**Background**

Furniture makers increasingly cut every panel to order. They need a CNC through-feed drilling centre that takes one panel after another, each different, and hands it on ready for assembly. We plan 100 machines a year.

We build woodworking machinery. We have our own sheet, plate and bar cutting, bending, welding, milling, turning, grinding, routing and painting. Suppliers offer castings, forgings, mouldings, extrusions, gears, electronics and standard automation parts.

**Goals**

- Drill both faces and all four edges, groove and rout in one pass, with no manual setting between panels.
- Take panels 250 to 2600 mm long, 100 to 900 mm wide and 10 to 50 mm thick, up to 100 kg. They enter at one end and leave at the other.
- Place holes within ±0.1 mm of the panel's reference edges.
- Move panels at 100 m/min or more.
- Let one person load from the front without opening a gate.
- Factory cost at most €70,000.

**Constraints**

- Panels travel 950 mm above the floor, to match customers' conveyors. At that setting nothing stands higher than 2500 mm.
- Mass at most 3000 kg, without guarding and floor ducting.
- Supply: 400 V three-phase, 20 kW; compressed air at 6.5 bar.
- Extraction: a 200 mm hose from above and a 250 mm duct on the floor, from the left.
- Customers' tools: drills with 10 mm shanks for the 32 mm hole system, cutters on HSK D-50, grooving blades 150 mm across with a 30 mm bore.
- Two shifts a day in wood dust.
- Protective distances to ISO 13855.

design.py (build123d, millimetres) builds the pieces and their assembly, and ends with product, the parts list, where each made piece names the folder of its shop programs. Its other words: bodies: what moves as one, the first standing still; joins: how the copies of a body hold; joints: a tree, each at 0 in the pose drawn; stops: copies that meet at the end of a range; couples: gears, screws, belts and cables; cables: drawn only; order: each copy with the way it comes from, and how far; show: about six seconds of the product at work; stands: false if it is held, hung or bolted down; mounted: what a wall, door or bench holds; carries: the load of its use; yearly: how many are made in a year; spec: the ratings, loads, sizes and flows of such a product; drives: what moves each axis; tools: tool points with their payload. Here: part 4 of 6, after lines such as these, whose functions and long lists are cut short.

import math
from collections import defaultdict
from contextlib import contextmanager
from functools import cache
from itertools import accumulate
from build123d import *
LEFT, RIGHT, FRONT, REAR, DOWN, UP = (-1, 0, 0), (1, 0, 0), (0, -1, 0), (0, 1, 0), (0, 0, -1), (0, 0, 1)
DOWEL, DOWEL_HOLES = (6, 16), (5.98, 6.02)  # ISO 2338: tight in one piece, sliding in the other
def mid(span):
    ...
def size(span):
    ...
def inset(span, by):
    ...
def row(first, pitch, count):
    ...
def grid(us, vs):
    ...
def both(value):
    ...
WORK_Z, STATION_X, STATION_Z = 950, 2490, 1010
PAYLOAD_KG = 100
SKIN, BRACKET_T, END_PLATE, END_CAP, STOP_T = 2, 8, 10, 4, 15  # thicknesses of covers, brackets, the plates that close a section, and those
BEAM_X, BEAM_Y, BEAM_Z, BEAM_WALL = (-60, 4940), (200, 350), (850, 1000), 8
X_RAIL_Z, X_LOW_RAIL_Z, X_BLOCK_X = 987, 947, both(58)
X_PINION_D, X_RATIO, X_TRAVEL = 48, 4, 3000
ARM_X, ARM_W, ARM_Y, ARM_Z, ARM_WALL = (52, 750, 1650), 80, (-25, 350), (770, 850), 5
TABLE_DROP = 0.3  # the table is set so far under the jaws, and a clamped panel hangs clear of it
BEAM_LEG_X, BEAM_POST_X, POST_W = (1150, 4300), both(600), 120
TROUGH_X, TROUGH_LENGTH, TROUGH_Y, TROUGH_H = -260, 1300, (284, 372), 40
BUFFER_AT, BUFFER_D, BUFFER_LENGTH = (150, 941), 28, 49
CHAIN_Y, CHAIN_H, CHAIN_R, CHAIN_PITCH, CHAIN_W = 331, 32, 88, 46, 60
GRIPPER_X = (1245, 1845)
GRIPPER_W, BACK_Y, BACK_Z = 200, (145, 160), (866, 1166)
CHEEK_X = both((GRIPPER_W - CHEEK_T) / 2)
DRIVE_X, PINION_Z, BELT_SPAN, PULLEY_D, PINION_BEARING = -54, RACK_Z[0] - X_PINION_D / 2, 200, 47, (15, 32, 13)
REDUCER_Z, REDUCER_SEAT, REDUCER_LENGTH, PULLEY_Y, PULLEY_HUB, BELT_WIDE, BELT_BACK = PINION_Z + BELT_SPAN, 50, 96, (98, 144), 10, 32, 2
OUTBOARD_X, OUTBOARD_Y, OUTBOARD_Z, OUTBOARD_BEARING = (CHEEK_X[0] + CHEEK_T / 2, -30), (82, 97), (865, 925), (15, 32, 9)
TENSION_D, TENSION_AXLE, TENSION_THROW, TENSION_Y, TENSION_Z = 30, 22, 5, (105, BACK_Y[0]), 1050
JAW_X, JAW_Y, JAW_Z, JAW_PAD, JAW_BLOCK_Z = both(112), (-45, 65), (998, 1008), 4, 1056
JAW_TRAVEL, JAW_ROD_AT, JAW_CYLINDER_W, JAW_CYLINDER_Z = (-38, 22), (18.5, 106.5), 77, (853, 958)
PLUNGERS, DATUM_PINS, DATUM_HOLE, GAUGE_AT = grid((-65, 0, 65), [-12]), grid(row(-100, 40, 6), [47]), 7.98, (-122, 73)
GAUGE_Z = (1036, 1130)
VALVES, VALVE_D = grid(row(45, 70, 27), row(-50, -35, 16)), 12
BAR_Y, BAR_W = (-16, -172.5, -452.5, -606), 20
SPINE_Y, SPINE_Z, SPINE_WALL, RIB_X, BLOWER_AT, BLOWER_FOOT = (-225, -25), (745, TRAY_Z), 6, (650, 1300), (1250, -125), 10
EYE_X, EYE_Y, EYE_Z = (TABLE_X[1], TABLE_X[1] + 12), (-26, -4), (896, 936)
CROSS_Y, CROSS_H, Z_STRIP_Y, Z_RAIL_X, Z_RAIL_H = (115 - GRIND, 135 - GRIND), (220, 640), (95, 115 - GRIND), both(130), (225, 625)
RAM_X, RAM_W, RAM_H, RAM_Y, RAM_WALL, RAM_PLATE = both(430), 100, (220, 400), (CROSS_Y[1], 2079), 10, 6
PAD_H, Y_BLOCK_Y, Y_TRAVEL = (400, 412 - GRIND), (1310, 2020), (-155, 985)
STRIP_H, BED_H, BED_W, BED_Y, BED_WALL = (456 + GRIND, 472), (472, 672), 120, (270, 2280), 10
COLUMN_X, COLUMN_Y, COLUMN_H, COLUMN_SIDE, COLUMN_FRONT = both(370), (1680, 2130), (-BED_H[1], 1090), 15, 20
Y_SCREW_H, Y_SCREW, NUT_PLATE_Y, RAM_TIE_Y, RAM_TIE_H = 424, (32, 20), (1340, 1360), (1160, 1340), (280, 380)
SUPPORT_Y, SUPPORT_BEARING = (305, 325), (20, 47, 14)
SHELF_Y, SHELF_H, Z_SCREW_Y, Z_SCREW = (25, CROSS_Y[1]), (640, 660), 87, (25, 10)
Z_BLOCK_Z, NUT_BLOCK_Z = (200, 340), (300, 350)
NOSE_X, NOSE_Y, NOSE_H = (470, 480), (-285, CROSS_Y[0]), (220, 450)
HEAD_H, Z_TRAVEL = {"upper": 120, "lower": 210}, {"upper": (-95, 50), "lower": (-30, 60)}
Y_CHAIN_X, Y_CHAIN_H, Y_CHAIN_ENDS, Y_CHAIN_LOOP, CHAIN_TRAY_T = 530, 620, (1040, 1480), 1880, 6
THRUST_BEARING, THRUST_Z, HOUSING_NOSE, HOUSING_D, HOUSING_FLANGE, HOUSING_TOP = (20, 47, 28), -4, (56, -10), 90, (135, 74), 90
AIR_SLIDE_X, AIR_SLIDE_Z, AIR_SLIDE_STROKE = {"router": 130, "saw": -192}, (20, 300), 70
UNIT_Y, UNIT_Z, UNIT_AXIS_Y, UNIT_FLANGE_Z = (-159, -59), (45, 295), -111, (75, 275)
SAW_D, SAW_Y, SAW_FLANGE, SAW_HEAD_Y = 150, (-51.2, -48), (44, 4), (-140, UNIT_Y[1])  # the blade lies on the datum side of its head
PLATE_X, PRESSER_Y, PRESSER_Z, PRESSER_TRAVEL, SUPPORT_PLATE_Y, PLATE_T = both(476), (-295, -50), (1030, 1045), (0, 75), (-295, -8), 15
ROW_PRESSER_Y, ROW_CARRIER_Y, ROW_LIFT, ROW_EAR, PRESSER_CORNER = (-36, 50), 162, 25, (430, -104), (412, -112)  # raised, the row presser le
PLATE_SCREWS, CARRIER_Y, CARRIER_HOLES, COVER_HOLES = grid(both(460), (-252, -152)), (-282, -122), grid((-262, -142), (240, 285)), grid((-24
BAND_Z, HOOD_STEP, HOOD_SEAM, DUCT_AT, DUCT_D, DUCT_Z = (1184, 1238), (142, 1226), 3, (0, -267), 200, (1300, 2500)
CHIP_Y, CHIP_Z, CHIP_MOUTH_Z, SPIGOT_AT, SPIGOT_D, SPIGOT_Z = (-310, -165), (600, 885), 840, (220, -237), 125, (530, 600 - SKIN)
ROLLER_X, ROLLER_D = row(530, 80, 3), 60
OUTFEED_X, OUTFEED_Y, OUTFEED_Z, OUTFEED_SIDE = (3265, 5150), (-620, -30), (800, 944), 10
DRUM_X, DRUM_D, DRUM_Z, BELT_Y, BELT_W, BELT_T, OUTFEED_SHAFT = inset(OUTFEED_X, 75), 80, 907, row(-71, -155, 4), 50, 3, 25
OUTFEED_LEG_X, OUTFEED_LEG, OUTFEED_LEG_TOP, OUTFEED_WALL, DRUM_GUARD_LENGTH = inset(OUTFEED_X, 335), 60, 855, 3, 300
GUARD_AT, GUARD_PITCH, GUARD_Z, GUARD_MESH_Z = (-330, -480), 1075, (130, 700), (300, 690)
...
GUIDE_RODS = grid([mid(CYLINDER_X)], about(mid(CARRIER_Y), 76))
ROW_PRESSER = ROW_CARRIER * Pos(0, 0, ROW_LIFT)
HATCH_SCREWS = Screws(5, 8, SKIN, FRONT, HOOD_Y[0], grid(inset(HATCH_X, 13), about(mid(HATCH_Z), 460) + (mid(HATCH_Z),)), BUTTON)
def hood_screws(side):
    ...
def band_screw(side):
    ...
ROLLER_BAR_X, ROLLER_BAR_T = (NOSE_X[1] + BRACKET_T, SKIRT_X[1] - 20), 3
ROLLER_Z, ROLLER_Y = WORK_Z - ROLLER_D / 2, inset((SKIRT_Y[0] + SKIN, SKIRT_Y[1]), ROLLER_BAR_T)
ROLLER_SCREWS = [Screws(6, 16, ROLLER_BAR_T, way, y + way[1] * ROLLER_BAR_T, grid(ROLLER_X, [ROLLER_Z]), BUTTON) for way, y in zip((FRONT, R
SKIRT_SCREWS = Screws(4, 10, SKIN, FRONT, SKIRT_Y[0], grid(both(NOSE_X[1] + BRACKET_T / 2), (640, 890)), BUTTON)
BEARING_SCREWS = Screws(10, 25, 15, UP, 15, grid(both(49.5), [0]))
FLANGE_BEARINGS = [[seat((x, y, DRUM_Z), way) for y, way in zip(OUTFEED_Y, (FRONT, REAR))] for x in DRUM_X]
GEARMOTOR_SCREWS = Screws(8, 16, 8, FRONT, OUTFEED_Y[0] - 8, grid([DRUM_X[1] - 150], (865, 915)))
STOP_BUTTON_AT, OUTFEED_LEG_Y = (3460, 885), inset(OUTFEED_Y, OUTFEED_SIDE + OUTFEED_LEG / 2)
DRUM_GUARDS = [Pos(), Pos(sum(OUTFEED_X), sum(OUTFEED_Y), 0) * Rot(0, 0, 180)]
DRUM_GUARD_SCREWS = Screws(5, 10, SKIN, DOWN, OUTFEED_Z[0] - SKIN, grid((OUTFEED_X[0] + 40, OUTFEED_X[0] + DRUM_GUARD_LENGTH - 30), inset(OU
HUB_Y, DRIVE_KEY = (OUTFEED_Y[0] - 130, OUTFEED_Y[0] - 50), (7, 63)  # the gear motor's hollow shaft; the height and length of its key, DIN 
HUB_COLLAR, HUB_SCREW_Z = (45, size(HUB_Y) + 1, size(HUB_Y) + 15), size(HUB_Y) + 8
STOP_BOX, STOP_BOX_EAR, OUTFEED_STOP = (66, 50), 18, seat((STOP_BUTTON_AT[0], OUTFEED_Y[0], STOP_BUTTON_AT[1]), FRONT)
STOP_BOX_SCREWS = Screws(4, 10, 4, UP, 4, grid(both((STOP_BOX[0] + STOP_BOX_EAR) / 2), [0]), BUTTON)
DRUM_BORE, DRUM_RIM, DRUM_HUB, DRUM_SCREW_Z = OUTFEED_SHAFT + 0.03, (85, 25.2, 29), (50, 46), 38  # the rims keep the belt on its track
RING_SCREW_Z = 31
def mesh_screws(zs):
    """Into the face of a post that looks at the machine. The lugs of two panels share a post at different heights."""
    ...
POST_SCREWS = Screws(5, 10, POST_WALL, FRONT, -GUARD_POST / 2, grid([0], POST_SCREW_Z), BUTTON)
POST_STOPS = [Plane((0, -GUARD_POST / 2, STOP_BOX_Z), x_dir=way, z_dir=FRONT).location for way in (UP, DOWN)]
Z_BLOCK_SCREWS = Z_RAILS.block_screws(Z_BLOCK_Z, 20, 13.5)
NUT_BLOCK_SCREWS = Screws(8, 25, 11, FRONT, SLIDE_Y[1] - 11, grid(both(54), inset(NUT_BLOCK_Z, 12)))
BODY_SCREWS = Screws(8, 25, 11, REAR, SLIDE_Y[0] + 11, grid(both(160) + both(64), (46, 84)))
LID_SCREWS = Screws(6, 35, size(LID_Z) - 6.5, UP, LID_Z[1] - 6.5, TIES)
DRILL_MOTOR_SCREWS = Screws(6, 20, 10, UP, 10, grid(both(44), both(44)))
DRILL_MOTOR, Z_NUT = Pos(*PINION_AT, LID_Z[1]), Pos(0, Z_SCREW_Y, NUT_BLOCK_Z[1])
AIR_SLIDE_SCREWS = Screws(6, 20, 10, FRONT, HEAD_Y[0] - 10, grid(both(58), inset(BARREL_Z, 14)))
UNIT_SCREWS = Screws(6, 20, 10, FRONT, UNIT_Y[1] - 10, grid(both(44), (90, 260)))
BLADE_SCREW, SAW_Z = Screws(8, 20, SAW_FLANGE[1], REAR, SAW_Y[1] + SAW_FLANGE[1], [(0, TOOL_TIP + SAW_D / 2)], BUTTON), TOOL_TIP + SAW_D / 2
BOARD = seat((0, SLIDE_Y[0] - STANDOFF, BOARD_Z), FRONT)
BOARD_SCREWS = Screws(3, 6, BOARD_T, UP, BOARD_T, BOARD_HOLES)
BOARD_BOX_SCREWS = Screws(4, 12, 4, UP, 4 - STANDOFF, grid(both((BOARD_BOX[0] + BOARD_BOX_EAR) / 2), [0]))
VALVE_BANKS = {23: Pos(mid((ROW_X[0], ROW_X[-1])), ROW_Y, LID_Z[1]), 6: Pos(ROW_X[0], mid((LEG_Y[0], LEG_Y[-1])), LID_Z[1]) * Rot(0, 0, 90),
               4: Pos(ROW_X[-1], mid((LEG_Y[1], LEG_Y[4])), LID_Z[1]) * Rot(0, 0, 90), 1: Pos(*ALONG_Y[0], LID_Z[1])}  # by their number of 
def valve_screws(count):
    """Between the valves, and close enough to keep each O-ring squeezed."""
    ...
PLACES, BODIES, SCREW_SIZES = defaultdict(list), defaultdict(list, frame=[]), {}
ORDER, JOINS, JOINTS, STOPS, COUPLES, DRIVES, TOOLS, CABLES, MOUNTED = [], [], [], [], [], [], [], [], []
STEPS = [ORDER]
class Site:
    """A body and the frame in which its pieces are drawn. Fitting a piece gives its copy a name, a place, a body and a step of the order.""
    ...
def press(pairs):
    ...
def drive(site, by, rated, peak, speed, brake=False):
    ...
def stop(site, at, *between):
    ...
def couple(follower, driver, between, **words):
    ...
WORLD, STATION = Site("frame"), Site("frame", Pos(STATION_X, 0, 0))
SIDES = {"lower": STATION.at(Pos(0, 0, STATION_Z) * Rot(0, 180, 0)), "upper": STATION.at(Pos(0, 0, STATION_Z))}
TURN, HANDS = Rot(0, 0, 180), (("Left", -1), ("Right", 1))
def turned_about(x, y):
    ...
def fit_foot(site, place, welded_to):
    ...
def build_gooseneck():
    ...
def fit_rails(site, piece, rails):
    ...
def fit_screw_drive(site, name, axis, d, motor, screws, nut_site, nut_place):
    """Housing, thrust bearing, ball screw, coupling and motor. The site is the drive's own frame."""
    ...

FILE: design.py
def build_x_beam():
    with WORLD.group("X beam", FRONT, 200):
        beam = WORLD.fit("Beam tube", UP, 10)
        for x, way in ((BEAM_X[0], LEFT), (BEAM_X[1] - END_PLATE, RIGHT)):
            WORLD.fit("Beam end", way, 20, Pos(x, 0, 0), weld=beam)
        WORLD.fit("Rail plate", FRONT, 20, weld=beam)
        for x in BEAM_POST_X:
            STATION.fit("Beam foot", DOWN, 20, Pos(x, 0, 0), weld=beam)
        for x in ARM_X:
            arm = WORLD.fit("Table arm", DOWN, 20, Pos(x, 0, 0), weld=beam)
            WORLD.fit("Arm post", UP, 20, Pos(x, 0, 0), weld=arm)
        feet = [fit_foot(WORLD, Pos(x, mid(BEAM_Y), 0), WORLD.fit("Beam leg", DOWN, 20, Pos(x, 0, 0), weld=beam)) for x in BEAM_LEG_X]
        MOUNTED.extend(WORLD.fit_all("Levelling foot", DOWN, 45, feet))
    for x in BEAM_POST_X:
        STATION.at(Pos(x, 0, 0)).screw(BEAM_SCREWS)
    fit_rails(WORLD, "X rail", X_RAIL)
    fit_rails(WORLD, "X lower rail", X_LOW_RAIL)
    rack = WORLD.fit("Rack", FRONT, 30)
    WORLD.screw(RACK_SCREWS)
    WORLD.fit_all("Chain trough", UP, 50, TROUGHS)
    WORLD.screw(TROUGH_SCREWS)
    for place in (Pos(), FAR_END):
        WORLD.fit("Cam rail", UP, 40, place)
        WORLD.at(place).screw(CAM_SCREWS)
    WORLD.fit_all("Stop dog", UP, 30, DOGS)
    absorbers = []
    for k, (dog, chain) in enumerate(zip(DOGS, CHAIN_FIXED)):
        WORLD.at(dog).screw(DOG_SCREWS)
        absorbers.append(WORLD.at(dog).fit("Shock absorber", LEFT, 20, seat((0, 0, ABSORBER_Z), LEFT)))
        WORLD.fit(f"X{k + 1} chain run", UP, 50, chain)
        WORLD.at(chain).screw(TROUGH_CHAIN_SCREWS)
    return rack, absorbers

def fit_x_drive(car, name, rack):
    """Motor, reducer, belt and pinion. The belt is changed from the front, with the outboard block and the roller off."""
    low, high = car.at(PINION), car.at(REDUCER)
    pinion, output = low.joint("hinge", f"{name} pinion", (0, 0, -6), UP), high.joint("hinge", f"{name} reducer", (0, 0, 10), UP)
    rotor = high.joint("hinge", f"{name} rotor", (0, 0, REDUCER_LENGTH), UP)
    rings = low.bearing("Pinion bearing", Pos(0, 0, -PINION_BEARING[2]), pinion)
    low.step(rings, UP, 20)
    wheel = pinion.fit("Pinion", UP, 80, press=rings[1])
    parts = [high.place("Reducer case"), output.place("Reducer output"), rotor.place("Reducer input")]
    high.step(parts, UP, 70)
    high.screw(REDUCER_SCREWS)
    motor = high.place("X motor case", X_MOTOR), rotor.place("X motor shaft", X_MOTOR)
    high.step(motor, UP, 40)
    high.at(X_MOTOR).screw(servo_screws(80))
    press([(rings[0], BODIES[car.body][0]), (motor[1], parts[2])])
    pulleys = []
    for shaft in (pinion, output):
        shaft.fit("Key", REAR, 10, Pos(0, 0, KEY_Z))
        pulleys.append(shaft.fit("Belt pulley", DOWN, 60))
        shaft.fit("Set screw", FRONT, 12, seat((0, -17.5, PULLEY_SCREW_Z), FRONT))
    belt = car.fit("Toothed belt", FRONT, 60, Plane((DRIVE_X, BACK_Y[1] + KEY_Z, PINION_Z), x_dir=UP, z_dir=FRONT).location)
    roller = car.joint("hinge", f"{name} tension roller", (TENSION_X, mid(TENSION_Y), TENSION_Z), REAR)
    car.step([car.place("Tension axle"), roller.place("Tension roller")], FRONT, 45)
    car.screw(TENSION_SCREW)
    with car.group(f"{name} outboard bearing", FRONT, 35):
        holder = car.fit("Outboard block", UP, 10)
        rings = car.bearing("Outboard bearing", seat((DRIVE_X, OUTBOARD_Y[1], PINION_Z), FRONT), pinion)
        car.step(rings, REAR, 15)
    press([(rings[0], holder), (rings[1], wheel)])
    car.screw(OUTBOARD_SCREWS)
    couple(pinion, car, (wheel, rack), ratio=-360 / (math.pi * X_PINION_D), unit=True)
    couple(output, pinion, pulleys[::-1], belt=belt)
    couple(rotor, output, (parts[2], parts[1]), ratio=X_RATIO, unit=True)
    drive(car, motor, 370, 1100, 1880)  # 2.4 N m at 3000 rpm


def fit_jaws(car, name, gauged):
    jaw = car.joint("slide", f"{name} jaw", (0, 80, JAW_BLOCK_Z), UP, JAW_TRAVEL)
    cylinder = car.place("Jaw cylinder"), jaw.place("Jaw rod")
    car.step(cylinder, FRONT, 90)
    car.screw(JAW_CYLINDER_SCREWS)
    fit_rails(car, "Jaw rail", JAW_RAILS)
    jaw.fit_all("Jaw ball block", UP, 160, JAW_RAILS.places([JAW_BLOCK_Z]))
    with car.group(f"{name} lower jaw", FRONT, 30):
        lower = car.fit("Lower jaw", UP, 10)
        press((pin, lower) for pin in car.fit_all("Datum pin", UP, 20, [Pos(x, y, WORK_Z - 9) for x, y in DATUM_PINS]))
    car.screw(LOWER_JAW_SCREWS)
    with car.group(f"{name} upper jaw", FRONT, 90):
        upper = jaw.fit("Upper jaw", UP, 10)
        for piece in ("Jaw pad", "Jaw liner"):
            jaw.fit(piece, DOWN, 10, glue=upper)
        jaw.fit("Jaw angle", UP, 20)
        jaw.screw(JAW_SCREWS)
        jaw.fit_all("Spring plunger", UP, 15, [Pos(x, y, JAW_Z[1]) for x, y in PLUNGERS])
    jaw.screw(JAW_BLOCK_SCREWS)
    jaw.screw(ROD_SCREW)
    if gauged:
        car.step([car.place("Thickness gauge"), jaw.place("Gauge rod", Pos(*GAUGE_AT, JAW_Z[1]))], UP, 150)
        car.screw(GAUGE_SCREWS)
    drive(jaw, cylinder, 1820, 2100, 200)  # bore 63 less its rod, at 6.5 and 7.5 bar
    TOOLS.append({"on": lower, "at": car.point((0, 20, WORK_Z)), "payload_kg": PAYLOAD_KG})


def build_gripper(k, rack, absorber):
    """Each gripper is built on the bench and run onto the rails from its own end of the beam."""
    name, x, way = f"X{k + 1}", GRIPPER_X[k], (LEFT, RIGHT)[k]
    end, inner = X_RANGES[k]
    car = WORLD.at(Pos(x, 0, 0)).joint("slide", name, (0, 175, X_RAIL_Z), RIGHT, sorted(X_RANGES[k]), {"X2": X_RANGES[1][0]} if way == LEFT else None)
    with car.group(f"gripper {name}", way, abs(end) + 320):
        back = car.fit("Gripper back", UP, 10)
        cheeks = car.fit_all("Gripper cheek", FRONT, 20, [Pos(x, 0, 0) for x in CHEEK_X])
        car.screw(CHEEK_SCREWS)
        car.fit("Hose bush", LEFT, 20, seat((-GRIPPER_W / 2, *HOSE_AT), LEFT), press=cheeks[0])
        car.fit("Lead bush", REAR, 15, seat((WIRE_PORT[0], BACK_Y[1], WIRE_PORT[1]), REAR), press=back)
        car.fit_all("X ball block", REAR, 20, X_RAIL.places(X_BLOCK_X))
        car.screw(X_BLOCK_SCREWS)
        car.fit_all("Small ball block", REAR, 20, X_LOW_RAIL.places(X_BLOCK_X))
        car.screw(X_LOW_BLOCK_SCREWS)
        car.step([car.place("Limit switch"), car.place("Switch cap")], REAR, 20)
        car.screw(SWITCH_SCREWS)
        car.fit("Sensor box", REAR, 20)
        car.screw(SENSOR_BOX_SCREWS)
        fit_x_drive(car, name, rack)
        fit_jaws(car, name, way == LEFT)
        car.fit("Gripper top", UP, 20)
        car.screw(TOP_PLATE_SCREWS)
        finger = car.fit("Stop finger", DOWN, 20, Pos(FINGER_X, FINGER_Y[k], 0))
        car.screw(FINGER_SCREWS[k])
        if way == LEFT:
            car.fit("End buffer", RIGHT, 15, seat((GRIPPER_W / 2, *BUMPER_AT), RIGHT))  # between the two grippers
        car.fit("Cylinder guard", UP, 100)
        car.screw(GREEN_SCREWS)
    face = WORLD.at(Pos(BEAM_X[k], 0, 0))
    face.fit("Stop bar", way, 20, Pos(STOP_T * k, 0, 0))
    face.screw(STOP_SCREWS[k])
    stop(car, end, back, face.fit("End buffer", (-way[0], 0, 0), 15, seat((0, *BUFFER_AT), (-way[0], 0, 0))))
    stop(car, inner, finger, absorber)
    car.fit(f"{name} chain loop", UP, 50, CHAIN_MOVING[k])
    car.at(CHAIN_MOVING[k]).screw(CHAIN_END_SCREWS)
    car.fit(("Left carriage cover", "Right carriage cover")[k], UP, 60)
    for screws in CARRIAGE_COVER_SCREWS:
        car.screw(screws)
    return car


def build_ram(name):
    """From Y = 0 forward the grippers pass through the station, and the row drills between them from 35 mm off the datum edge, the saw from 93 and the router from 154.
    Behind Y = 0 saw, router and the short angle unit reach that edge itself; the controller goes there only while both grippers stand clear of the covers."""
    bed = SIDES[name]
    ram = bed.joint("slide", f"Y {name}", (RAM_X[1], Y_BLOCK_Y[0], 440), FRONT, Y_TRAVEL, {"X2": X_RANGES[1][1]} if name == "upper" else None)
    fit_rails(bed, "Y rail", Y_RAILS)
    for y in Y_BLOCK_Y[::-1]:
        ram.fit_all("Y ball block", FRONT, y - BED_Y[0] + 60, Y_RAILS.places([y]))
    buffers = bed.fit_all("Rear buffer", FRONT, 15, [seat((x, BED_Y[1], REAR_BUFFER_H), FRONT) for x in RAM_X])
    spin, motor, screw = fit_screw_drive(bed.at(Y_DRIVE), f"Y {name}", "Y", Y_SCREW, "Y motor", Y_HOUSING_SCREWS, ram, Y_NUT)
    with ram.group(f"{name} ram", FRONT, 1900):
        plate, tubes = ram.fit("Cross plate", UP, 10), []
        for x in RAM_X:
            tubes.append(ram.fit("Ram tube", REAR, 20, Pos(x, 0, 0), weld=plate))
            cap = ram.fit("Ram cap", REAR, 20, Pos(x, 0, 0), weld=tubes[-1])
            for y in Y_BLOCK_Y:
                ram.fit("Ram pad", UP, 20, Pos(x, y, 0), weld=tubes[-1])
        tie = ram.fit("Ram tie", DOWN, 200, weld=tubes)
        nut_plate = ram.fit("Nut plate", REAR, 20, weld=tie)
        for x in Z_RAIL_X:
            ram.fit("Z strip", FRONT, 20, Pos(x, 0, 0), weld=plate)
        ram.fit("Shelf", UP, 20, weld=plate)
        for x in (-NOSE_X[0] - NOSE_X[1], 0):
            ram.fit("Nose cheek", FRONT, 20, Pos(x, 0, 0), weld=plate)
        ram.fit("Bed bush", RIGHT, 15, seat((RAM_X[1] + RAM_W / 2, *RAM_CABLE_PORT), RIGHT), press=tubes[1])
        ram.fit("Bed bush", FRONT, 15, seat((RAM_X[1], CROSS_Y[0], mid(RAM_H)), FRONT), press=plate)
    ram.screw(Y_BLOCK_SCREWS, size(RAM_H) + 40)
    ram.at(Y_NUT).screw(nut_screws(32), 110, Site("", Y_NUT.inverse()).way((0, 0, -220)))
    rings = bed.bearing("Support bearing", seat((0, SUPPORT_Y[1], Y_SCREW_H), FRONT), spin)
    bed.step(rings, FRONT, 20)
    press([(rings[1], screw)])
    with bed.group(f"{name} screw support", FRONT, 70):
        bed.fit("Screw support", UP, 10)
        front = bed.fit_all("Front buffer", REAR, 15, [seat((x, SUPPORT_Y[1], h), REAR) for x, h in FRONT_BUFFERS])
    bed.screw(SUPPORT_SCREWS)
    bed.fit("Y chain run", RIGHT, 80, Y_CHAIN_FIXED)
    bed.at(Y_CHAIN_FIXED).screw(CHAIN_END_SCREWS)
    ram.fit("Chain lug", RIGHT, 20)
    ram.screw(CHAIN_LUG_SCREWS)
    ram.fit("Y chain loop", DOWN, 30, Y_CHAIN_MOVING)
    ram.at(Y_CHAIN_MOVING).screw(CHAIN_END_SCREWS)
    stop(ram, Y_TRAVEL[0], cap, buffers[1])
    stop(ram, Y_TRAVEL[1], nut_plate, front[0])
    drive(ram, motor, 1350, 4000, 900, brake=True)  # 4.8 N m, held to 2700 rpm because the screw whirls near 3400
    return ram


def reversed_at(at):
    """Neighbours turn against each other."""
    return (at[0] - ROW_X[0] + at[1] - ROW_Y) // SPINDLE_PITCH % 2


def fit_spindles(head, name, body):
    """Spindle units, idlers and gears. Every spindle turns, and its own valve sends it out."""
    hubs, gears, units = {}, {}, {}
    for k, at in enumerate(QUILLS + IDLERS, 1):
        place, phase = head.at(Pos(*at, 0) * Rot(0, 0, 90 * (at in ALONG_Y))), Rot(0, 0, reversed_at(at) * 180 / GEAR_TEETH)
        hub = hubs[at] = place.joint("hinge", f"{name} gear {k}", (0, 0, 95), UP)
        if at in IDLERS:
            rings = place.bearing("Idler bearing", Pos(0, 0, BARREL_Z[1] - IDLER_BEARING[2]), hub)
            with place.group(f"{name} idler {k}", UP, 35):
                pin = hub.fit("Idler pin", UP, 10)
                gears[at] = hub.fit("Spindle gear", UP, 20, phase, press=pin)
                place.step(rings, DOWN, 20)
            press([(pin, rings[1]), (rings[0], body)])
            continue
        kind, carrier = ("Spindle", hub) if at in VERTICALS else ("Angle" if at in ALONG_X else "Short angle", place)
        quill = carrier.joint("slide", f"{name} quill {k}", (0, 0, 50), DOWN, (0, QUILL_STROKE))
        parts = [place.place(f"{kind} sleeve"), hub.place(f"{kind} hub", phase), quill.place(f"{kind} quill")]
        units[at] = phase, parts[1]
        press([(parts[0], body)])
        if at in VERTICALS:
            place.step(parts, UP, 145)
            quill.fit("Left-hand drill" if reversed_at(at) else "Right-hand drill", DOWN, 32, press=parts[2])  # a set screw in the quill bears on the flat of its shank
        else:
            output = quill.joint("hinge", f"{name} cross spindle {k}", (0, 0, ANGLE_HEAD_Z), RIGHT)
            parts.append(output.place(f"{kind} output"))
            place.step(parts, DOWN, 130)
            couple(output, hub, (parts[3], parts[1]), ratio=1, unit=True)
        drive(quill, (parts[1] if at in VERTICALS else parts[0], parts[2]), 170, 200, 300)  # bore 20 at 6.5 and 7.5 bar, less the spring
    for at, (phase, spigot) in units.items():
        gears[at] = hubs[at].fit("Spindle gear", UP, 20, phase, press=spigot)
    reached = IDLERS[:1]
    for at in reached:
        for other in hubs:
            if other not in reached and math.dist(at, other) == SPINDLE_PITCH:
                reached.append(other)
                couple(hubs[other], hubs[at], (gears[other], gears[at]), ratio=-1)
    return hubs[IDLERS[0]], gears[IDLERS[0]]


def fit_tool_unit(head, name, kind):
    base = head.at(Pos(AIR_SLIDE_X[kind], 0, 0))
    table = base.joint("slide", f"{name} {kind} slide", (0, HEAD_Y[0] - 16, 180), DOWN, (0, AIR_SLIDE_STROKE))
    slide = base.place("Air slide base"), table.place("Air slide table")
    base.step(slide, FRONT, 200)
    base.screw(AIR_SLIDE_SCREWS)
    drive(table, slide, 810, 940, 200)  # bore 40
    if kind == "router":
        spindle, axis = table.joint("hinge", f"{name} router", (0, UNIT_AXIS_Y, 100), UP), Pos(0, UNIT_AXIS_Y, 0)
        motor = table.place("Router case"), spindle.place("Router shaft", axis)
        table.step(motor, FRONT, 150)
        tool = spindle.fit("Router tool", DOWN, 30, axis, press=motor[1])  # the spindle's HSK clamp draws it in
        TOOLS.append({"on": tool, "at": table.point((0, UNIT_AXIS_Y, TOOL_TIP)), "payload_kg": 2})
        drive(spindle, motor, 1.9, 3.7, 108000)
    else:
        spindle = table.joint("hinge", f"{name} saw", (0, mid(SAW_HEAD_Y), SAW_Z), REAR)
        with table.group(f"{name} saw unit", FRONT, 150):
            motor = table.place("Saw case"), spindle.place("Saw arbor")
            table.step(motor, UP, 10)
            spindle.fit("Saw blade", REAR, 20)
            spindle.fit("Blade washer", REAR, 20)
            spindle.screw(BLADE_SCREW)
        drive(spindle, motor, 2.7, 5.4, 36000)
    table.screw(UNIT_SCREWS)


def build_head(name, ram):
    head = ram.at(Pos(0, 0, HEAD_H[name])).joint("slide", f"Z {name}", (Z_RAIL_X[1], mid((SLIDE_Y[1], Z_STRIP_Y[0])), Z_BLOCK_Z[0]), DOWN, Z_TRAVEL[name])
    fit_rails(ram, "Z rail", Z_RAILS)
    for z in Z_BLOCK_Z[::-1]:
        head.fit_all("Z ball block", DOWN, HEAD_H[name] + z - Z_RAIL_H[0] + 50, Z_RAILS.places([z]))
    _, motor, _ = fit_screw_drive(ram.at(Z_DRIVE), f"Z {name}", "Z", Z_SCREW, "Z motor", Z_HOUSING_SCREWS, head, Z_NUT)
    holder = head.fit("Nut block", DOWN, 220)
    head.at(Z_NUT).screw(nut_screws(25))
    for end, h in zip(Z_TRAVEL[name][::-1], Z_STOP_H[name]):
        place = ram.at(Pos(Z_STOP_X if name == "upper" else -Z_STOP_X, 0, h))
        stop(head, end, holder, place.fit("Z buffer", FRONT, 30))
        place.screw(Z_STOP_SCREWS)
    with head.group(f"{name} head", FRONT, 330):
        body = head.fit("Drill body", UP, 10)
        idler, idler_gear = fit_spindles(head, name, body)
        for way, places in ((UP, [(x, y, BARREL_Z[1]) for x, y in LID_DOWELS]), (REAR, [(x, HEAD_Y[1], z) for x, z in SLIDE_DOWELS])):
            press((pin, body) for pin in head.fit_all("Dowel pin", way, DOWEL[1], [seat(at, way) * Pos(0, 0, -DOWEL[1] / 2) for at in places]))
        head.fit("Gear lid", UP, 30)
        head.screw(LID_SCREWS)
        head.fit("Grease nipple", UP, 10, Pos(*NIPPLE_AT, LID_Z[1]))
        head.fit("Z slide", REAR, 20)
        head.screw(BODY_SCREWS)
    head.screw(Z_BLOCK_SCREWS)
    head.screw(NUT_BLOCK_SCREWS)
    for count, place in VALVE_BANKS.items():
        head.fit_all(f"Valve bank of {count}", UP, 25, [place], (0, -330, 0))
        head.at(place).screw(valve_screws(count))
    board = head.at(BOARD)
    board.fit_all("Standoff", UP, 10, [Pos(x, y, 0) for x, y in BOARD_HOLES])
    board.fit("Valve board", UP, 20)
    board.screw(BOARD_SCREWS)
    board.fit("Board box", UP, 45)
    board.screw(BOARD_BOX_SCREWS)
    rotor = head.joint("hinge", f"{name} drill motor", (*PINION_AT, 200), UP)
    with head.group(f"{name} drill motor", UP, 35):
        parts = head.place("Drill motor case", DRILL_MOTOR), rotor.place("Drill motor shaft", DRILL_MOTOR)
        head.step(parts, UP, 10)
        pinion = rotor.fit("Motor pinion", DOWN, 15, Pos(*PINION_AT, 0), press=parts[1])
    head.at(DRILL_MOTOR).screw(DRILL_MOTOR_SCREWS)
    couple(idler, rotor, (idler_gear, pinion), ratio=-PINION_TEETH / GEAR_TEETH)
    drive(rotor, parts, 7.4, 18, 17100)  # 2.2 kW at 2850 rpm; the drills turn at 4275
    for kind in AIR_SLIDE_X:
        fit_tool_unit(head, name, kind)
    drive(head, motor, 2700, 8000, 500, brake=True)
    return head


def build_lower_station():
    ram = build_ram("lower")
    deck, turn = Site(ram.body, STATION.frame), turned_about(0, mid(CARRIER_Y))
    for place, screws in zip((Pos(), turn), RISER_SCREWS):
        deck.fit("Riser", UP, 100, place)
        ram.screw(screws)
    head = build_head("lower", ram)
    deck.fit("Way cover", REAR, 20)
    ram.screw(WAY_COVER_SCREWS)
    with deck.group("cover frame", UP, 420):
        rim = deck.fit("Cover rim", UP, 10)
        for x in (-NOSE_X[1] * 2 - BRACKET_T, 0):
            bulkhead = deck.fit("Bulkhead", DOWN, 20, Pos(x, 0, 0), weld=rim)
        for y in (-size(ROLLER_Y) - ROLLER_BAR_T, 0):
            deck.fit("Roller bar", DOWN, 20, Pos(0, y, 0), weld=[rim, bulkhead])
        for k, x in enumerate(ROLLER_X):
            roller = deck.joint("hinge", f"roller {k + 1}", (x, mid(ROLLER_Y), ROLLER_Z), REAR)
            deck.step([deck.place("Roller axle", Pos(x, 0, 0)), roller.place("Roller", Pos(x, 0, 0))], DOWN, 70)
        for screws in ROLLER_SCREWS:
            deck.screw(screws)
    for screws in COVER_SCREWS:
        ram.screw(screws)
    with deck.group("lower cover", FRONT, 330):
        skirt = deck.fit("Lower cover", UP, 10)
        box = deck.fit("Chip box", REAR, 20, weld=skirt)
        deck.fit("Chip spigot", DOWN, 20, Pos(*SPIGOT_AT, 0), weld=deck.fit("Chip floor", DOWN, 20, weld=[skirt, box]))
        deck.fit("Lower band", FRONT, 20, glue=skirt)
    deck.screw(SKIRT_SCREWS)
    with deck.group("support plate", UP, 70):
        deck.fit("Support plate", UP, 10)
        deck.fit("Plate rib", DOWN, 20)
        deck.screw(PLATE_RIB_SCREWS)
    deck.screw(SUPPORT_PLATE_SCREWS)
    return ram, head


def fit_presser_drive(ram, deck, name, carrier, lift):
    """Two cylinders, which lower a presser to the thickness that the gauge has read. It clamps for drilling, and stands just clear while the panel moves."""
    presser = deck.at(carrier).joint("slide", name, (*GUIDE_RODS[0], CYLINDER_Z[0]), DOWN, (PRESSER_TRAVEL[0], PRESSER_TRAVEL[1] + lift))
    for place, screws in zip((turned_about(0, mid(CARRIER_Y)), Pos()), CYLINDER_SCREWS):
        cylinder = deck.place("Presser cylinder", carrier * place), presser.place("Presser rods", Pos(0, 0, lift) * place)
        deck.step(cylinder, FRONT, 200 + carrier.position.Y)
        ram.at(carrier).screw(screws)
    drive(presser, cylinder, 1040, 1200, 200, brake=True)  # two of 520 N
    return Site(name, deck.frame)


def build_upper_station():
    ram = build_ram("upper")
    deck = Site(ram.body, STATION.frame)
    row_presser = fit_presser_drive(ram, deck, "row presser", ROW_CARRIER, ROW_LIFT)
    presser = fit_presser_drive(ram, deck, "presser", Pos(), 0)
    head = build_head("upper", ram)
    row_presser.fit_all("Row presser", DOWN, ROW_LIFT + 5, [Pos()], (0, -360, 0))
    row_presser.at(ROW_PRESSER).screw(PRESSER_SCREWS, 60, (0, -400, 0))
    with deck.group("presser", FRONT, 270):
        presser.fit("Presser", UP, 10)
        presser.fit("Presser lip", FRONT, 20)
        presser.screw(LIP_SCREWS)
    presser.screw(PRESSER_SCREWS)
    for place, screws in zip((turned_about(0, mid(BRACKET_Y)), Pos()), COVER_SCREWS):
        deck.fit("Hood bracket", UP, 60, place)
        ram.screw(screws)
    with deck.group("hood", UP, 1100):
        roof = deck.fit("Hood roof", UP, 10)
        duct = deck.fit("Dust duct", DOWN, 270, Pos(*DUCT_AT, 0), weld=roof)
        walls = [deck.fit(f"{hand} hood wall", (side, -1, 0), 20, weld=roof) for hand, side in HANDS]
        deck.fit("Hatch frame", DOWN, 720, weld=walls[1])
        with deck.group("dust nozzle", DOWN, 130):
            lid = deck.fit("Dust lid", UP, 10, weld=duct)
            apron = deck.fit("Dust apron", FRONT, 100, weld=[lid, deck.fit("Dust hood", DOWN, 20, weld=lid)])
            deck.fit("Dust curtain", FRONT, 20, glue=apron)
        for (hand, side), wall in zip(HANDS, walls):
            deck.fit(f"{hand} hood band", (side, -1, 0), 20, glue=wall)
    for side in both(1):
        deck.screw(hood_screws(side))
        deck.screw(band_screw(side))
    deck.fit("Hatch", FRONT, 20)
    deck.screw(HATCH_SCREWS)
    return ram, head


def close_column():
    upper = SIDES["upper"]
    upper.fit("Earth lug", LEFT, 20)
    upper.screw(EARTH_SCREW)
    upper.fit("Connector panel", REAR, 20)
    upper.fit_all("Column door", REAR, 20, DOORS)
    for place in (Pos(), *DOORS):
        upper.at(place).screw(DOOR_SCREWS)
    for x, h in CONNECTORS:
        upper.fit("Main connector", REAR, 40, Pos(x, 0, h))
        upper.at(Pos(x, 0, h)).screw(CONNECTOR_SCREWS)
    upper.fit("Air unit", REAR, 40)
    upper.screw(AIR_UNIT_SCREWS)


def build_table():
    WORLD.fit_all("Shim", UP, 10, [Pos(x, 0, 0) for x in ARM_X])
    table = WORLD.at(ON_TABLE)
    with table.group("air table", FRONT, 100):
        spine = table.fit("Spine", UP, 10)
        floor = table.fit("Tray floor", UP, 20, weld=spine)
        for x in RIB_X:
            table.fit("Tray rib", DOWN, 120, Pos(x, 0, 0), weld=[spine, floor])
        table.fit("Rear bar", UP, 50, weld=floor)
        for piece, y in zip(("Middle bar", "Middle bar", "Front bar"), BAR_Y[1:]):
            table.fit(piece, UP, 50, Pos(0, y, 0), weld=floor)
        for y in BAR_Y[1:3]:
            table.fit("End bar", UP, 50, Pos(0, y, 0), weld=floor)
        table.fit("Tray rim", FRONT, 640, weld=[floor, spine])
        table.fit("Tray end", RIGHT, 20, weld=[floor, spine])
        for x in ARM_X:
            table.fit("Table lug", REAR, 20, Pos(x, 0, 0), weld=floor)
        rotor = table.joint("hinge", "blower", (*BLOWER_AT, BLOWER_Z), RIGHT)
        blower = table.place("Blower"), rotor.place("Blower rotor")
        table.step(blower, DOWN, 20)
        drive(rotor, blower, 3.7, 9, 17100)
        table.screw(BLOWER_SCREWS)
        for piece, screws in (("Table ramp", RAMP_SCREWS), ("Edge sensor", EYE_SCREWS)):
            table.fit(piece, RIGHT, 20)
            table.screw(screws)
    for x in ARM_X:
        WORLD.at(Pos(x, 0, 0)).screw(LUG_SCREWS)
    with table.group("table top", FRONT, 650):
        top = table.fit("Table top", UP, 10)
        press((valve, top) for valve in table.fit_all("Air valve", UP, 15, [Pos(x, y, WORK_Z) for x, y in VALVES]))
    table.screw(TABLE_SCREWS)


def fit_stop_button(site):
    box = site.fit("Stop box", UP, 20)
    site.screw(STOP_BOX_SCREWS)
    site.fit("Stop button", UP, 45, Pos(0, 0, STOP_BOX[1]), clamp=box)
    return site

def build_outfeed():
    """While the grippers hold a panel, the belts are geared to X and follow it both ways. Panels from 180 wide lie on a belt; narrower ones are handed back over the air table."""
    with WORLD.group("outfeed", FRONT, 700):
        legs, feet = [], []
        for x in OUTFEED_LEG_X:
            legs.append([WORLD.fit("Outfeed leg", UP, 10, Pos(x, y, 0)) for y in OUTFEED_LEG_Y])
            for z in (300, 820):
                WORLD.fit("Outfeed tie", LEFT, 70, Pos(x, 0, z), weld=legs[-1])
            feet += [fit_foot(WORLD, Pos(x, y, 0), leg) for y, leg in zip(OUTFEED_LEG_Y, legs[-1])]
        sides = [WORLD.fit("Outfeed side", way, 20, Pos(0, y, 0), weld=list(pair)) for way, y, pair in zip((FRONT, REAR), (0, size(OUTFEED_Y) - OUTFEED_SIDE), zip(*legs))]
        WORLD.fit("Slider bed", UP, 20, weld=sides)
        MOUNTED.extend(WORLD.fit_all("Levelling foot", DOWN, 45, feet))
        shafts, drums = [], []
        for name, x, seats in zip(("Idle shaft", "Drive shaft"), DRUM_X, FLANGE_BEARINGS):
            shaft = WORLD.joint("hinge", f"outfeed {name.lower()}", (x, OUTFEED_Y[0] - 14, DRUM_Z), REAR)
            places = [seat((x, y, DRUM_Z), FRONT) for y in BELT_Y]
            drums.append(shaft.fit_all("Belt drum", DOWN, 160, places))
            shaft.fit(name, FRONT, 760, Pos(x, 0, DRUM_Z))
            for place in places:
                shaft.at(place).fit("Set screw", FRONT, 15, seat((0, -OUTFEED_SHAFT / 2 - 10, DRUM_SCREW_Z), FRONT))
            for place in seats:
                parts = WORLD.place("Flange bearing housing", place), shaft.place("Flange bearing ring", place)
                WORLD.at(place).step(parts, UP, 150)
                WORLD.at(place).screw(BEARING_SCREWS)
                shaft.at(place).fit("Set screw", FRONT, 15, seat((0, -OUTFEED_SHAFT / 2 - 10, RING_SCREW_Z), FRONT))
            shafts.append(shaft)
        shaft.fit("Drive key", UP, 10, Pos(DRUM_X[1], 0, DRUM_Z))
        hub = shaft.at(seat((DRUM_X[1], HUB_Y[1], DRUM_Z), FRONT))
        motor = WORLD.place("Gearmotor case"), hub.place("Gearmotor hub")
        WORLD.step(motor, FRONT, 150)
        WORLD.screw(GEARMOTOR_SCREWS)
        hub.fit("Set screw", FRONT, 15, seat((0, -OUTFEED_SHAFT / 2 - 10, HUB_SCREW_Z), FRONT))
        belts = [WORLD.place("Outfeed belt", seat((DRUM_X[0], y, DRUM_Z), REAR)) for y in BELT_Y]
        STEPS[-1].append({"put": belts, "in_place": "wound"})  # each is drawn taut round its drums and its ends are welded
        WORLD.fit_all("Drum guard", DOWN, 160, DRUM_GUARDS)
        for place in DRUM_GUARDS:
            WORLD.at(place).screw(DRUM_GUARD_SCREWS)
        fit_stop_button(WORLD.at(OUTFEED_STOP))
    couple(shafts[0], shafts[1], (drums[0][0], drums[1][0]), belt=belts[0])
    drive(shafts[1], motor, 32, 95, 2505)  # 4.8 N m through 7:1; the belts run at the grippers' 1.88 m/s


def build_fence(name, first, turn, bays, zs):
    """A row of posts from the first one on, with the machine on its left. Each bay has the name of its mesh and its pitch."""
    posts = [WORLD.at(Pos(*first, 0) * Rot(0, 0, turn) * Pos(x, 0, 0)) for x in accumulate([0] + [pitch for _, pitch in bays])]
    for post in posts:
        foot = post.fit("Post foot", UP, 20)
        MOUNTED.append(foot)
        post.fit("Post stub", UP, 20, weld=foot)
        post.fit(f"{name} post", UP, 110)
        post.screw(POST_SCREWS)
    for (mesh, _), *pair in zip(bays, posts, posts[1:]):
        with pair[0].group(f"{mesh} mesh {len(PLACES[f'{mesh} uprights']) + 1}", REAR, 50):
            pair[0].fit(f"{mesh} uprights", REAR, 10, weld=pair[0].fit(f"{mesh} cross wires", REAR, 10))
        for post, screws in zip(pair, mesh_screws(zs)):
            post.screw(screws)
    return posts


def build_extraction():
    """The pipe on the floor, and the low guard in front of it."""
    build_fence("Guard", GUARD_AT, 0, [("Guard", GUARD_PITCH)] * 2, GUARD_MESH_Z)
    pipes = [WORLD.fit("Extraction pipe", UP, 20, seat((x, *PIPE_AT), RIGHT)) for x in PIPE_X]
    for x, way, held in ((mid((PIPE_X[0] + PIPE_LENGTH, PIPE_X[1])), LEFT, pipes), (PIPE_X[0] + 330, LEFT, pipes[:1]), (PIPE_X[1] + PIPE_LENGTH - 60, RIGHT, pipes[1:])):
        MOUNTED.append(WORLD.fit("Pipe clip", way, abs(x - PIPE_X[0]) + 30 if way == LEFT else 90, Pos(x, *PIPE_AT), clamp=held))
    with WORLD.group("pipe hose", RIGHT, 50):
        hose = WORLD.fit("Pipe hose", UP, 10, seat((HOSE_X[0], *PIPE_AT), RIGHT), press=pipes[1])
        for x, way in zip(inset(HOSE_X, HOSE_CUFF[1] / 2), (LEFT, RIGHT)):
            WORLD.fit("Hose clip", way, HOSE_CUFF[1], Pos(x, *PIPE_AT), clamp=hose)
    reducer = WORLD.fit("Pipe reducer", RIGHT, 50, seat((REDUCER_X[0], *PIPE_AT), RIGHT), press=hose)
    MOUNTED.append(WORLD.fit("Pipe clip", RIGHT, 150, Pos(mid((HOSE_X[1], REDUCER_X[1])), *PIPE_AT), clamp=reducer))
    WORLD.fit("Pipe bend", RIGHT, 45, Pos(PIPE_BEND_X, *PIPE_AT), press=reducer)
    MOUNTED.extend(WORLD.fit_all("Floor clip", UP, 20, [Pos(*at, 0) * Rot(0, 0, turn) for at, turn in zip(FLOOR_CLIPS, (90, 0))]))


def build_guards():
    """The fence closes the rear and both ends, and the mats fill the front, but for a bare strip of 130 along each end fence, which a sloping sheet must still close."""
    (left, right), y, bays = SIDE_FENCE_X, FENCE_MIDDLE[1], [("Fence", FENCE_PITCH)] * 2
    ends = [(f"{hand} fence", pitch) for hand, pitch in FENCE_ENDS.items()]
    first = build_fence("Fence", (right, y - FENCE_CORNER - 3 * FENCE_PITCH), 90, [*bays, bays[0]], FENCE_MESH_Z)[0]
    build_fence("Fence", (right, y), 180, [ends[0], *bays, ends[1]], FENCE_MESH_Z)
    last = build_fence("Fence", (left, y - FENCE_CORNER), -90, [bays[0], ("Duct fence", FENCE_PITCH), bays[0]], FENCE_MESH_Z)[-1]
    columns = [Pos(x, shift, 0) for x, shift in zip(MAT_X, MAT_SHIFT)]
    MOUNTED.extend(WORLD.fit_all("Safety mat", UP, 20, [column * Pos(0, y, 0) for column in columns for y in MAT_ROW_Y]))
    edges = Pos(), turned_about(MAT_LENGTH / 2, mid(MAT_Y) + mid((MAT_ROW_Y[0], MAT_ROW_Y[-1])))
    MOUNTED.extend(WORLD.fit_all("Mat trim", UP, 20, [column * edge for column in columns for edge in edges]))  # drilled and plugged to the floor on site, over the mats' edge
    return [fit_stop_button(post.at(place)) for post, place in zip((first, last), POST_STOPS)]


build_gooseneck()
RACK, ABSORBERS = build_x_beam()
GRIPPERS = [build_gripper(k, RACK, absorber) for k, absorber in enumerate(ABSORBERS)]
RAMS, HEADS = zip(build_lower_station(), build_upper_station())
close_column()
build_extraction()
build_table()
build_outfeed()
FENCE_STOPS = build_guards()


# ---------------------------------------------------------------- Cables and hoses

POWER, ENCODER, MOTOR_CABLE = (9, "#e8762a rubber"), (7, "#4c5050 rubber"), (9, "#2e3032 rubber")
SIGNAL, LEAD, AIR, AIR_BRANCH, EARTH, CABLE_PITCH = (7, "black rubber"), (5, "black rubber"), (8, "black rubber"), (5, "#2a62b8 plastic"), (6, "#9cc23a plastic"), 9.4


def lay(kind, corners, widest=CHAIN_R + CHAIN_H / 2):
    """A cable through its corners, each rounded as widely as the straights beside it allow, up to the widest radius."""
    runs = [b - a for (_, a), (_, b) in zip(corners, corners[1:])]
    turns = [0] + [math.tan(math.radians(a.get_angle(b)) / 2) for a, b in zip(runs, runs[1:])] + [0]
    through = [[*corners[0], runs[0].normalized()]]
    for k, (body, at) in enumerate(corners[1:-1], 1):
        radius = min([widest] + [runs[j].length / (turns[j] + turns[j + 1]) for j in (k - 1, k) if turns[k] > 0.001])
        for run, side in ((runs[k - 1], -1), (runs[k], 1)):
            tangent = at + run.normalized() * side * radius * turns[k]
            if min((tangent - through[-1][1]).length, (tangent - corners[-1][1]).length) > 3:
                through.append([body, tangent, run.normalized()])
    through.append([*corners[-1], runs[-1].normalized()])
    CABLES.append({"d": kind[0], "finish": kind[1], "through": [[body, [round(v, 1) for v in at], [round(v, 3) for v in way]] for body, at, way in through]})


def beside(corners, offset):
    """The way of one cable of a bundle, which starts so far off the bundle's middle."""
    offset, shifted = Vector(offset), [(corners[0][0], corners[0][1] + Vector(offset))]
    for (_, before), (body, at), (_, after) in zip(corners, corners[1:], corners[2:]):
        a = (at - before).normalized()
        mitre = (a + (after - at).normalized()).normalized()
        shifted.append((body, at + offset - a * (offset.dot(mitre) / a.dot(mitre))))
        offset -= mitre * 2 * offset.dot(mitre)
    return shifted + [(corners[-1][0], corners[-1][1] + offset)]


def further(corners, way):
    """The last corner, moved on."""
    return corners[:-1] + [(corners[-1][0], corners[-1][1] + Vector(way))]


def from_regulator(site, outlet, corners):
    """An air hose joins a bundle inside the column."""
    body, start = corners[0]
    return site.via((outlet[0], CONNECTOR_BACK_Y, outlet[1]), (outlet[0], CONNECTOR_BACK_Y - 40, outlet[1])) + [(body, start + Vector(0, -110, 0))] + corners[1:]


def wire_station(name, ram, head):
    """From the column through the Y chain and the hollow ram to the motors, the board and the valves."""
    bed, (x, h), port_y, (ram_y, ram_h) = SIDES[name], CONNECTORS[0], CABLE_PORTS[0][0], RAM_CABLE_PORT
    top, low, out, arch, riser = Y_CHAIN_H, Y_CHAIN_H - 2 * CHAIN_R, Y_CHAIN_X + 110, 480, CROSS_Y[0] - 46
    for kind, shift, level in ((POWER, -40, 112), (ENCODER, -26, 145)):
        y = COLUMN_Y[0] + COLUMN_FRONT + HOUSING_TOP + level
        lay(kind, bed.via((x + shift, CONNECTOR_BACK_Y, h), (x + shift, y, h), (x + shift, y, Y_SCREW_H), (72, y, Y_SCREW_H)))
    trunk = (bed.via((x, CONNECTOR_BACK_Y, h), (x, port_y, h), (INSIDE_X[1] - 40, port_y, h), (out, port_y, h), (out, port_y, top), (out, Y_CHAIN_ENDS[0] - 100, top), (Y_CHAIN_X, Y_CHAIN_ENDS[0] - 100, top), (Y_CHAIN_X, Y_CHAIN_ENDS[0], top))
             + ram.via((Y_CHAIN_X, Y_CHAIN_LOOP + CHAIN_R, top), (Y_CHAIN_X, Y_CHAIN_LOOP + CHAIN_R, low), (Y_CHAIN_X, Y_CHAIN_ENDS[1] - 25, low), (Y_CHAIN_X, ram_y, low), (Y_CHAIN_X, ram_y, ram_h), (RAM_X[1], ram_y, ram_h),
                       (RAM_X[1], CROSS_Y[0], ram_h), (RAM_X[1], riser, ram_h), (RAM_X[1], riser, HEAD_H[name] + arch)))
    ways = [beside(trunk, bed.way((b * CABLE_PITCH, 0, a * CABLE_PITCH))) for a, b in grid(row(-1.5, 1, 4), both(0.5))]
    ways[0] = from_regulator(bed, (9, 9), ways[0])
    units = {kind: Site(f"{name} {kind} slide", head.frame * Pos(at, 0, 0)) for kind, at in AIR_SLIDE_X.items()}
    board, base, (plug_x, plug_z), lead_y = head.at(BOARD), LID_Z[1] + 9, BOARD_PLUGS["supply"], SLIDE_Y[0] - STANDOFF - GLAND_Z
    ends = [(AIR, head, [(390, ROW_Y, base), (ROW_X[-1] + 15.5, ROW_Y, base)]), (MOTOR_CABLE, units["router"], [(0, mid(UNIT_Y), UNIT_Z[1] + 35)]),
            (SIGNAL, head, [(plug_x, lead_y, BOARD_Z + plug_z), (plug_x, SLIDE_Y[0] - STANDOFF - BOARD_T, BOARD_Z + plug_z)]),
            (MOTOR_CABLE, head, [(PINION_AT[0], PINION_AT[1] - 65, LID_Z[1] + 185)]), (MOTOR_CABLE, units["saw"], [(20, UNIT_Y[1] - 24, UNIT_Z[1] + 35)])]
    for k, (way, (kind, site, last)) in enumerate(zip(ways, ends)):  # each arches over the head, which takes up the Z stroke
        lay(kind, further(way, ram.way((0, 0, 18 * k))) + site.via((*last[0][:2], arch + 18 * k), *last))
    for kind, way, level, x, over in ((POWER, ways[6], 112, 110, 752), (ENCODER, ways[7], 145, 122, 764)):  # these keep close to the Z motor, so the lower ones pass over the extraction's cone and bend
        z = SHELF_H[1] + HOUSING_TOP + level
        lay(kind, further(way, ram.way((0, 0, over - HEAD_H[name] - arch))) + ram.via((x, Z_SCREW_Y, over), (x, Z_SCREW_Y, z), (72, Z_SCREW_Y, z)))

    def lead(plug, *corners):
        u, v = BOARD_PLUGS[plug]
        lay(LEAD, board.via((u, v, BOARD_T), (u, v, GLAND_Z)) + head.via(*corners))

    valve = LID_Z[1] + 52
    lead("row", (BOARD_PLUGS["row"][0], lead_y, valve))
    for plug, x, y in (("leg", ROW_X[0] + 6, LEG_Y[0]), ("across", ALONG_Y[0][0], ALONG_Y[0][1] - 6), ("along", ROW_X[-1] + 6, LEG_Y[1])):
        z = BOARD_Z + BOARD_PLUGS[plug][1]
        lead(plug, (x, lead_y, z), (x, y, z), (x, y, valve))
    lay(AIR_BRANCH, head.via((ROW_X[0] - 15.5, ROW_Y, base), (ROW_X[0] - 40, ROW_Y, base), (ROW_X[0] - 40, LEG_Y[1], base), (ROW_X[0] - 15, LEG_Y[1], base)))
    lay(AIR_BRANCH, head.via((ALONG_Y[0][0], ROW_Y - 15, base), (ALONG_Y[0][0], ALONG_Y[0][1] + 15, base)))
    lay(AIR_BRANCH, head.via((ROW_X[-2] - 14, ROW_Y - 15, base), (ROW_X[-2] - 14, LEG_Y[2], base), (ROW_X[-1] - 15, LEG_Y[2], base)))
    for kind, x in AIR_SLIDE_X.items():
        cylinder, near, far = (x + math.copysign(out, x) for out in (26, 76, 86))
        for plug, y, high in ((kind, HEAD_Y[0] - 18, 350), (f"{kind} switch", HEAD_Y[0] - 6, 320)):
            z = BOARD_Z + BOARD_PLUGS[plug][1]
            lead(plug, (near, lead_y, z), (near, y, z), (near, y, high), (cylinder, y, high))
        lay(AIR_BRANCH, head.via((far, ROW_Y - 15, base), (far, HEAD_Y[0] - 9, base), (far, HEAD_Y[0] - 9, 380), (cylinder, HEAD_Y[0] - 9, 380)))
    if name == "upper":
        wire_pressers(ram, ways[5][:-1])


def wire_pressers(ram, way):
    """One cable with supply and bus goes from cylinder to cylinder, and crosses behind the cross plate."""
    x, top, front, rear, behind = mid(CYLINDER_X), CYLINDER_Z[1] - STATION_Z, mid(CARRIER_Y), mid(CARRIER_Y) + ROW_CARRIER_Y, CROSS_Y[1] + 30
    lay(MOTOR_CABLE, way + further(way, ram.way((0, 0, 70)))[-1:] + ram.via((x, rear + 30, top + 75), (x, rear + 30, top)))
    half = [(x, rear - 10, top), (x, rear - 10, 430), (260, CROSS_Y[0] - 45, 430), (260, behind, 430), (180, behind, 345)]
    lay(MOTOR_CABLE, ram.via(*half, *[(-u, y, h) for u, y, h in half[::-1]]))
    for u in both(x):
        lay(MOTOR_CABLE, ram.via((u, rear - 50, top), (u, rear - 50, top + 40), (u, front + 30, top + 40), (u, front + 30, top)))


def through_bed(column, level, outlet=None):
    """From the beam's connector, or from the regulator, through the lower right bed tube and up behind the beam's post."""
    upper, (x, h), (front, rear), low, post = SIDES["upper"], CONNECTORS[2], BED_PORT_Y, -mid(BED_H), BEAM_POST_X[1]
    middle = upper.via((x, CONNECTOR_BACK_Y, h), (x, rear, h), (x, rear, low), (RAM_X[1] - 50, rear, low), (RAM_X[1], rear, low),
                       (RAM_X[1], front, low), (RAM_X[1] + 50, front, low), (post, front, low), (post, front, low + 300))
    corners = beside(middle, (CABLE_PITCH * level, 0, CABLE_PITCH * column))
    return from_regulator(upper, outlet, corners) if outlet else corners


def to_beam(corners, side, y, z):
    """On from the post to the back of the beam, toward that side."""
    top = corners[-1][1]
    return corners + WORLD.via((top.X, top.Y, z), (top.X + side * 160, y, z))


def wire_gripper(k, car):
    """Up through the trough, through the chain, and from under the carriage cover to motor, sensor box and cylinder."""
    side, high, window = (-1, 1)[k], CHAIN_Z + 2 * CHAIN_R, mid((BEAM_Y[1], TROUGH_Y[1] - 8))
    loop, mouth = CHAIN_LOOP_X[k] + side * CHAIN_R - GRIPPER_X[k], CHAIN_MOVING_X[k] - side * 20
    socket_x, socket_y = DRIVE_X - 62, BACK_Y[1] + REDUCER_LENGTH + 135
    box_x, box_y, box_z = row(SENSOR_BOX_X[0] + 11, 16, 4), mid(SENSOR_BOX_Y), SENSOR_BOX_Z[1] + 10

    def to_motor(y):
        return [(socket_x - 45, y, 1140), (socket_x - 45, y, REDUCER_Z), (socket_x, y, REDUCER_Z)]

    hose = [(-138, 225, 1080), (-138, *HOSE_AT), (-GRIPPER_W / 2, *HOSE_AT), (JAW_ROD_AT[0] - JAW_CYLINDER_W / 2, *HOSE_AT)]
    ends = [(POWER, ([(19, 198, high), (-45, 198, high), (-90, 198, high), (-90, 280, 1160)], [(0, 222, high), (0, 222, 1138)])[k] + to_motor(socket_y - 78)),
            (AIR, ([(28, 186, high), (-130, 186, high)], [(-10, 205, high), (-10, 205, 1140), (-130, 205, 1140)])[k] + hose),
            (ENCODER, [((38, -18)[k], 222, high), ((38, -18)[k], 222, 1148)] + to_motor(socket_y - 45)),
            (SIGNAL, [((38, 18)[k], 208, high), ((38, 18)[k], 208, 1150), (box_x[0], box_y, 1125), (box_x[0], box_y, box_z)])]
    for n, (kind, last) in enumerate(ends):
        x, y, corners = STATION_X + side * (20 + 12 * n), CHAIN_Y + (n - 1.5) * CABLE_PITCH, through_bed(side * (0.5 + n // 2), n % 2, (side * 9, -9) if kind == AIR else None)
        z = 900 + side * (n + 0.5) * CABLE_PITCH
        lay(kind, to_beam(corners, -1, window, z) + WORLD.via((x, window, z), (x, window, BEAM_Z[1] - 6), (x, window, CHAIN_Z + 6), (x + side * 200, y, CHAIN_Z), (CHAIN_FIXED_X[k], y, CHAIN_Z))
            + car.via((loop, y, CHAIN_Z), (loop, y, high), (mouth, y, high), (mouth - side * (27 + n * CABLE_PITCH), y, high), *last))
    lay(LEAD, car.via((box_x[1], box_y, box_z), (box_x[1], box_y, WIRE_PORT[1]), (box_x[1], 126, WIRE_PORT[1]), (box_x[1], 126, JAW_CYLINDER_Z[1])))
    if side < 0:
        lay(LEAD, car.via((box_x[2], box_y, box_z), (box_x[2], box_y, 1152), (-135, box_y, 1152), (*GAUGE_AT, 1162), (*GAUGE_AT, GAUGE_Z[1])))
    lay(LEAD, car.via((box_x[3], box_y, box_z), (box_x[3], box_y, 1125), (box_x[3], 215, 1125), (box_x[3], 215, 1028), (-52, 215, 1028)))


def wire_periphery():
    """Along the back of the beam to blower, edge sensor, mats, stop buttons and outfeed motor; in the column to the air unit and the earth lug."""
    y, floor, mat_x, (x, z), gland_y = BEAM_Y[1] + 6, MAT_T / 2, MAT_X[-1] + MAT_LENGTH, STOP_BUTTON_AT, OUTFEED_Y[0] - STOP_BOX[1] / 2
    gland_z, eye, mat_y, leg_x = z - STOP_BOX[0] / 2, (mid(EYE_X), mid(EYE_Y)), MAT_Y[1] + MAT_SHIFT[-1], BEAM_LEG_X[1] + 90
    under, drop_x = OUTFEED_Z[0] - 60, OUTFEED_LEG_X[1] - 70  # the stop buttons' leads hang clear of the drum guard, and come down beyond the chip hose

    def to_fence_stop(box, from_y, aside=0):
        """Along the floor outside the fence, and up its last post."""
        (u, v, w), (_, behind, _) = (box.point((0, -out, STOP_BOX[1] / 2 + aside)) for out in (STOP_BOX[0] / 2, STOP_BOX[0] / 2 + 30))
        return [(u, from_y, floor), (u, behind, floor), (u, behind, w), (u, v, w)]

    ends = [(MOTOR_CABLE, (-1.5, -1), 857, [(1480, y, 700), (1480, BLOWER_AT[1] + 150, BLOWER_Z), (1480, BLOWER_AT[1] + 70, BLOWER_Z)]),
            (LEAD, (0.5, -2), 847, [(eye[0], y, 800), (*eye, 800), (*eye, EYE_Z[0] - TABLE_DROP)]),
            (LEAD, (-0.5, -1), 868, [(leg_x, y, floor), (mat_x + 25, y, floor), (mat_x + 25, mat_y - 60, floor), (mat_x, mat_y - 60, floor)]),
            (LEAD, (0.5, -1), 880, [(x - 10, y + 8, under), (x - 10, gland_y, under), (x - 10, gland_y, gland_z)]),
            (POWER, (1.5, -1), 892, [(DRUM_X[1], y, DRUM_Z - 220), (DRUM_X[1], OUTFEED_Y[0] - 35, DRUM_Z - 220)])]
    for kind, lane, z, last in ends:
        lay(kind, to_beam(through_bed(*lane), math.copysign(1, last[0][0] - STATION_X), y, z) + WORLD.via((*last[0][:2], z), *last))
    left, right, rear, near = SIDE_FENCE_X[0] - 130, SIDE_FENCE_X[1] + 130, FENCE_MIDDLE[1] + 130, -800 - FENCE_PITCH  # round the fence's feet; near lies in its front bays
    lay(LEAD, WORLD.via((x + 10, gland_y, gland_z), (x + 10, gland_y, under), (x + 10, -480, under), (drop_x, -480, under), (drop_x, -480, floor),
                        (right - 20, -480, floor), (right - 20, near + 60, floor), *to_fence_stop(FENCE_STOPS[0], near + 60)))
    # and from one fence post's stop button to the other's
    lay(LEAD, WORLD.via(*to_fence_stop(FENCE_STOPS[0], near, 10)[::-1], (right, near, floor), (right, rear, floor), (left, rear, floor), (left, near, floor), *to_fence_stop(FENCE_STOPS[1], near)))
    for y in MAT_ROW_Y[1:]:  # the mats of a row plug into each other
        lay(LEAD, WORLD.via(*[(mat_x + out, mat_y + y + along, floor) for out, along in ((0, 40), (25, 40), (25, -40), (0, -40))]))
    lay(LEAD, SIDES["upper"].via((-9, CONNECTOR_BACK_Y, 9), (-9, CONNECTOR_BACK_Y - 50, 9), (CONNECTORS[0][0] - 40, CONNECTOR_BACK_Y - 50, CONNECTORS[0][1] - 12), (CONNECTORS[0][0] - 40, CONNECTOR_BACK_Y, CONNECTORS[0][1] - 12)))
    (x, h), (y, top), wall = CONNECTORS[0], EARTH_AT, INSIDE_X[1] - 3.5
    lay(EARTH, SIDES["upper"].via((x + 45, CONNECTOR_BACK_Y, h), (x + 45, y, h), (wall, y, h), (wall, y, top - 32)))


def lay_chip_hose(ram):
    """Polyurethane with a wire helix. From the pipe's bend it lies on the floor, under the base and round to the outfeed.
    From the clip there 1600 mm are free, which swing with the ram beside its Z motor; at the end of the travel they span 1340."""
    (left, right), (front, rear), z, (ahead, below) = CHIP_HOSE_X, CHIP_HOSE_Y, CHIP_HOSE_Z, CHIP_HOSE_LEADS
    slope, spigot = (PIPE_AT[0] + PIPE_BEND_R + PIPE_BEND_CUFF, FLOOR_CLIPS[0][1]), (STATION_X + SPIGOT_AT[0], SPIGOT_AT[1])
    top, foot = inset(slope, size(slope) / 4)
    fixed = WORLD.via((left, slope[0], PIPE_AT[1]), (left, top, PIPE_AT[1]), (left, foot, z), (left, rear, z), (right, rear, z), (right, front, z), (FLOOR_CLIPS[1][0] - ahead, front, z))
    free = Site(ram.body).via(*[(*at, z) for at in CHIP_HOSE_BOW], (*spigot, SPIGOT_Z[0] - below), (*spigot, SPIGOT_Z[0]))
    lay((SPIGOT_D, "#6f7370 rubber"), fixed + free, CHIP_HOSE_R)


for name, ram, head in zip(SIDES, RAMS, HEADS):
    wire_station(name, ram, head)
for k, car in enumerate(GRIPPERS):
    wire_gripper(k, car)
wire_periphery()
lay_chip_hose(RAMS[0])


# ---------------------------------------------------------------- One panel's cycle

PANEL_T, SYSTEM_ROW, CHOSEN = 18, 37, [f"quill {k}" for k in (8, 11, 14, 17)]
JAW_SHUT, PRESSER_DOWN = WORK_Z + PANEL_T - (JAW_Z[0] - JAW_PAD), PRESSER_Z[0] - WORK_Z - PANEL_T


def grip(z):
    return {"X1 jaw": z, "X2 jaw": z}


def carry(x):
    return {"X1": x, "X2": x}


def cross(y):
    return {"Y lower": y, "Y upper": y}


def feed(lower, upper):
    return {"Z lower": lower, "Z upper": upper}


def on_both_heads(value, *joints):
    return {f"{name} {joint}": value for name in SIDES for joint in joints}


def hold(presser, row_presser):
    return {"presser": presser, "row presser": row_presser}


CLAMPED, FLOATING = hold(PRESSER_DOWN, PRESSER_DOWN + ROW_LIFT), hold(PRESSER_DOWN - 0.3, PRESSER_DOWN + ROW_LIFT - 0.3)
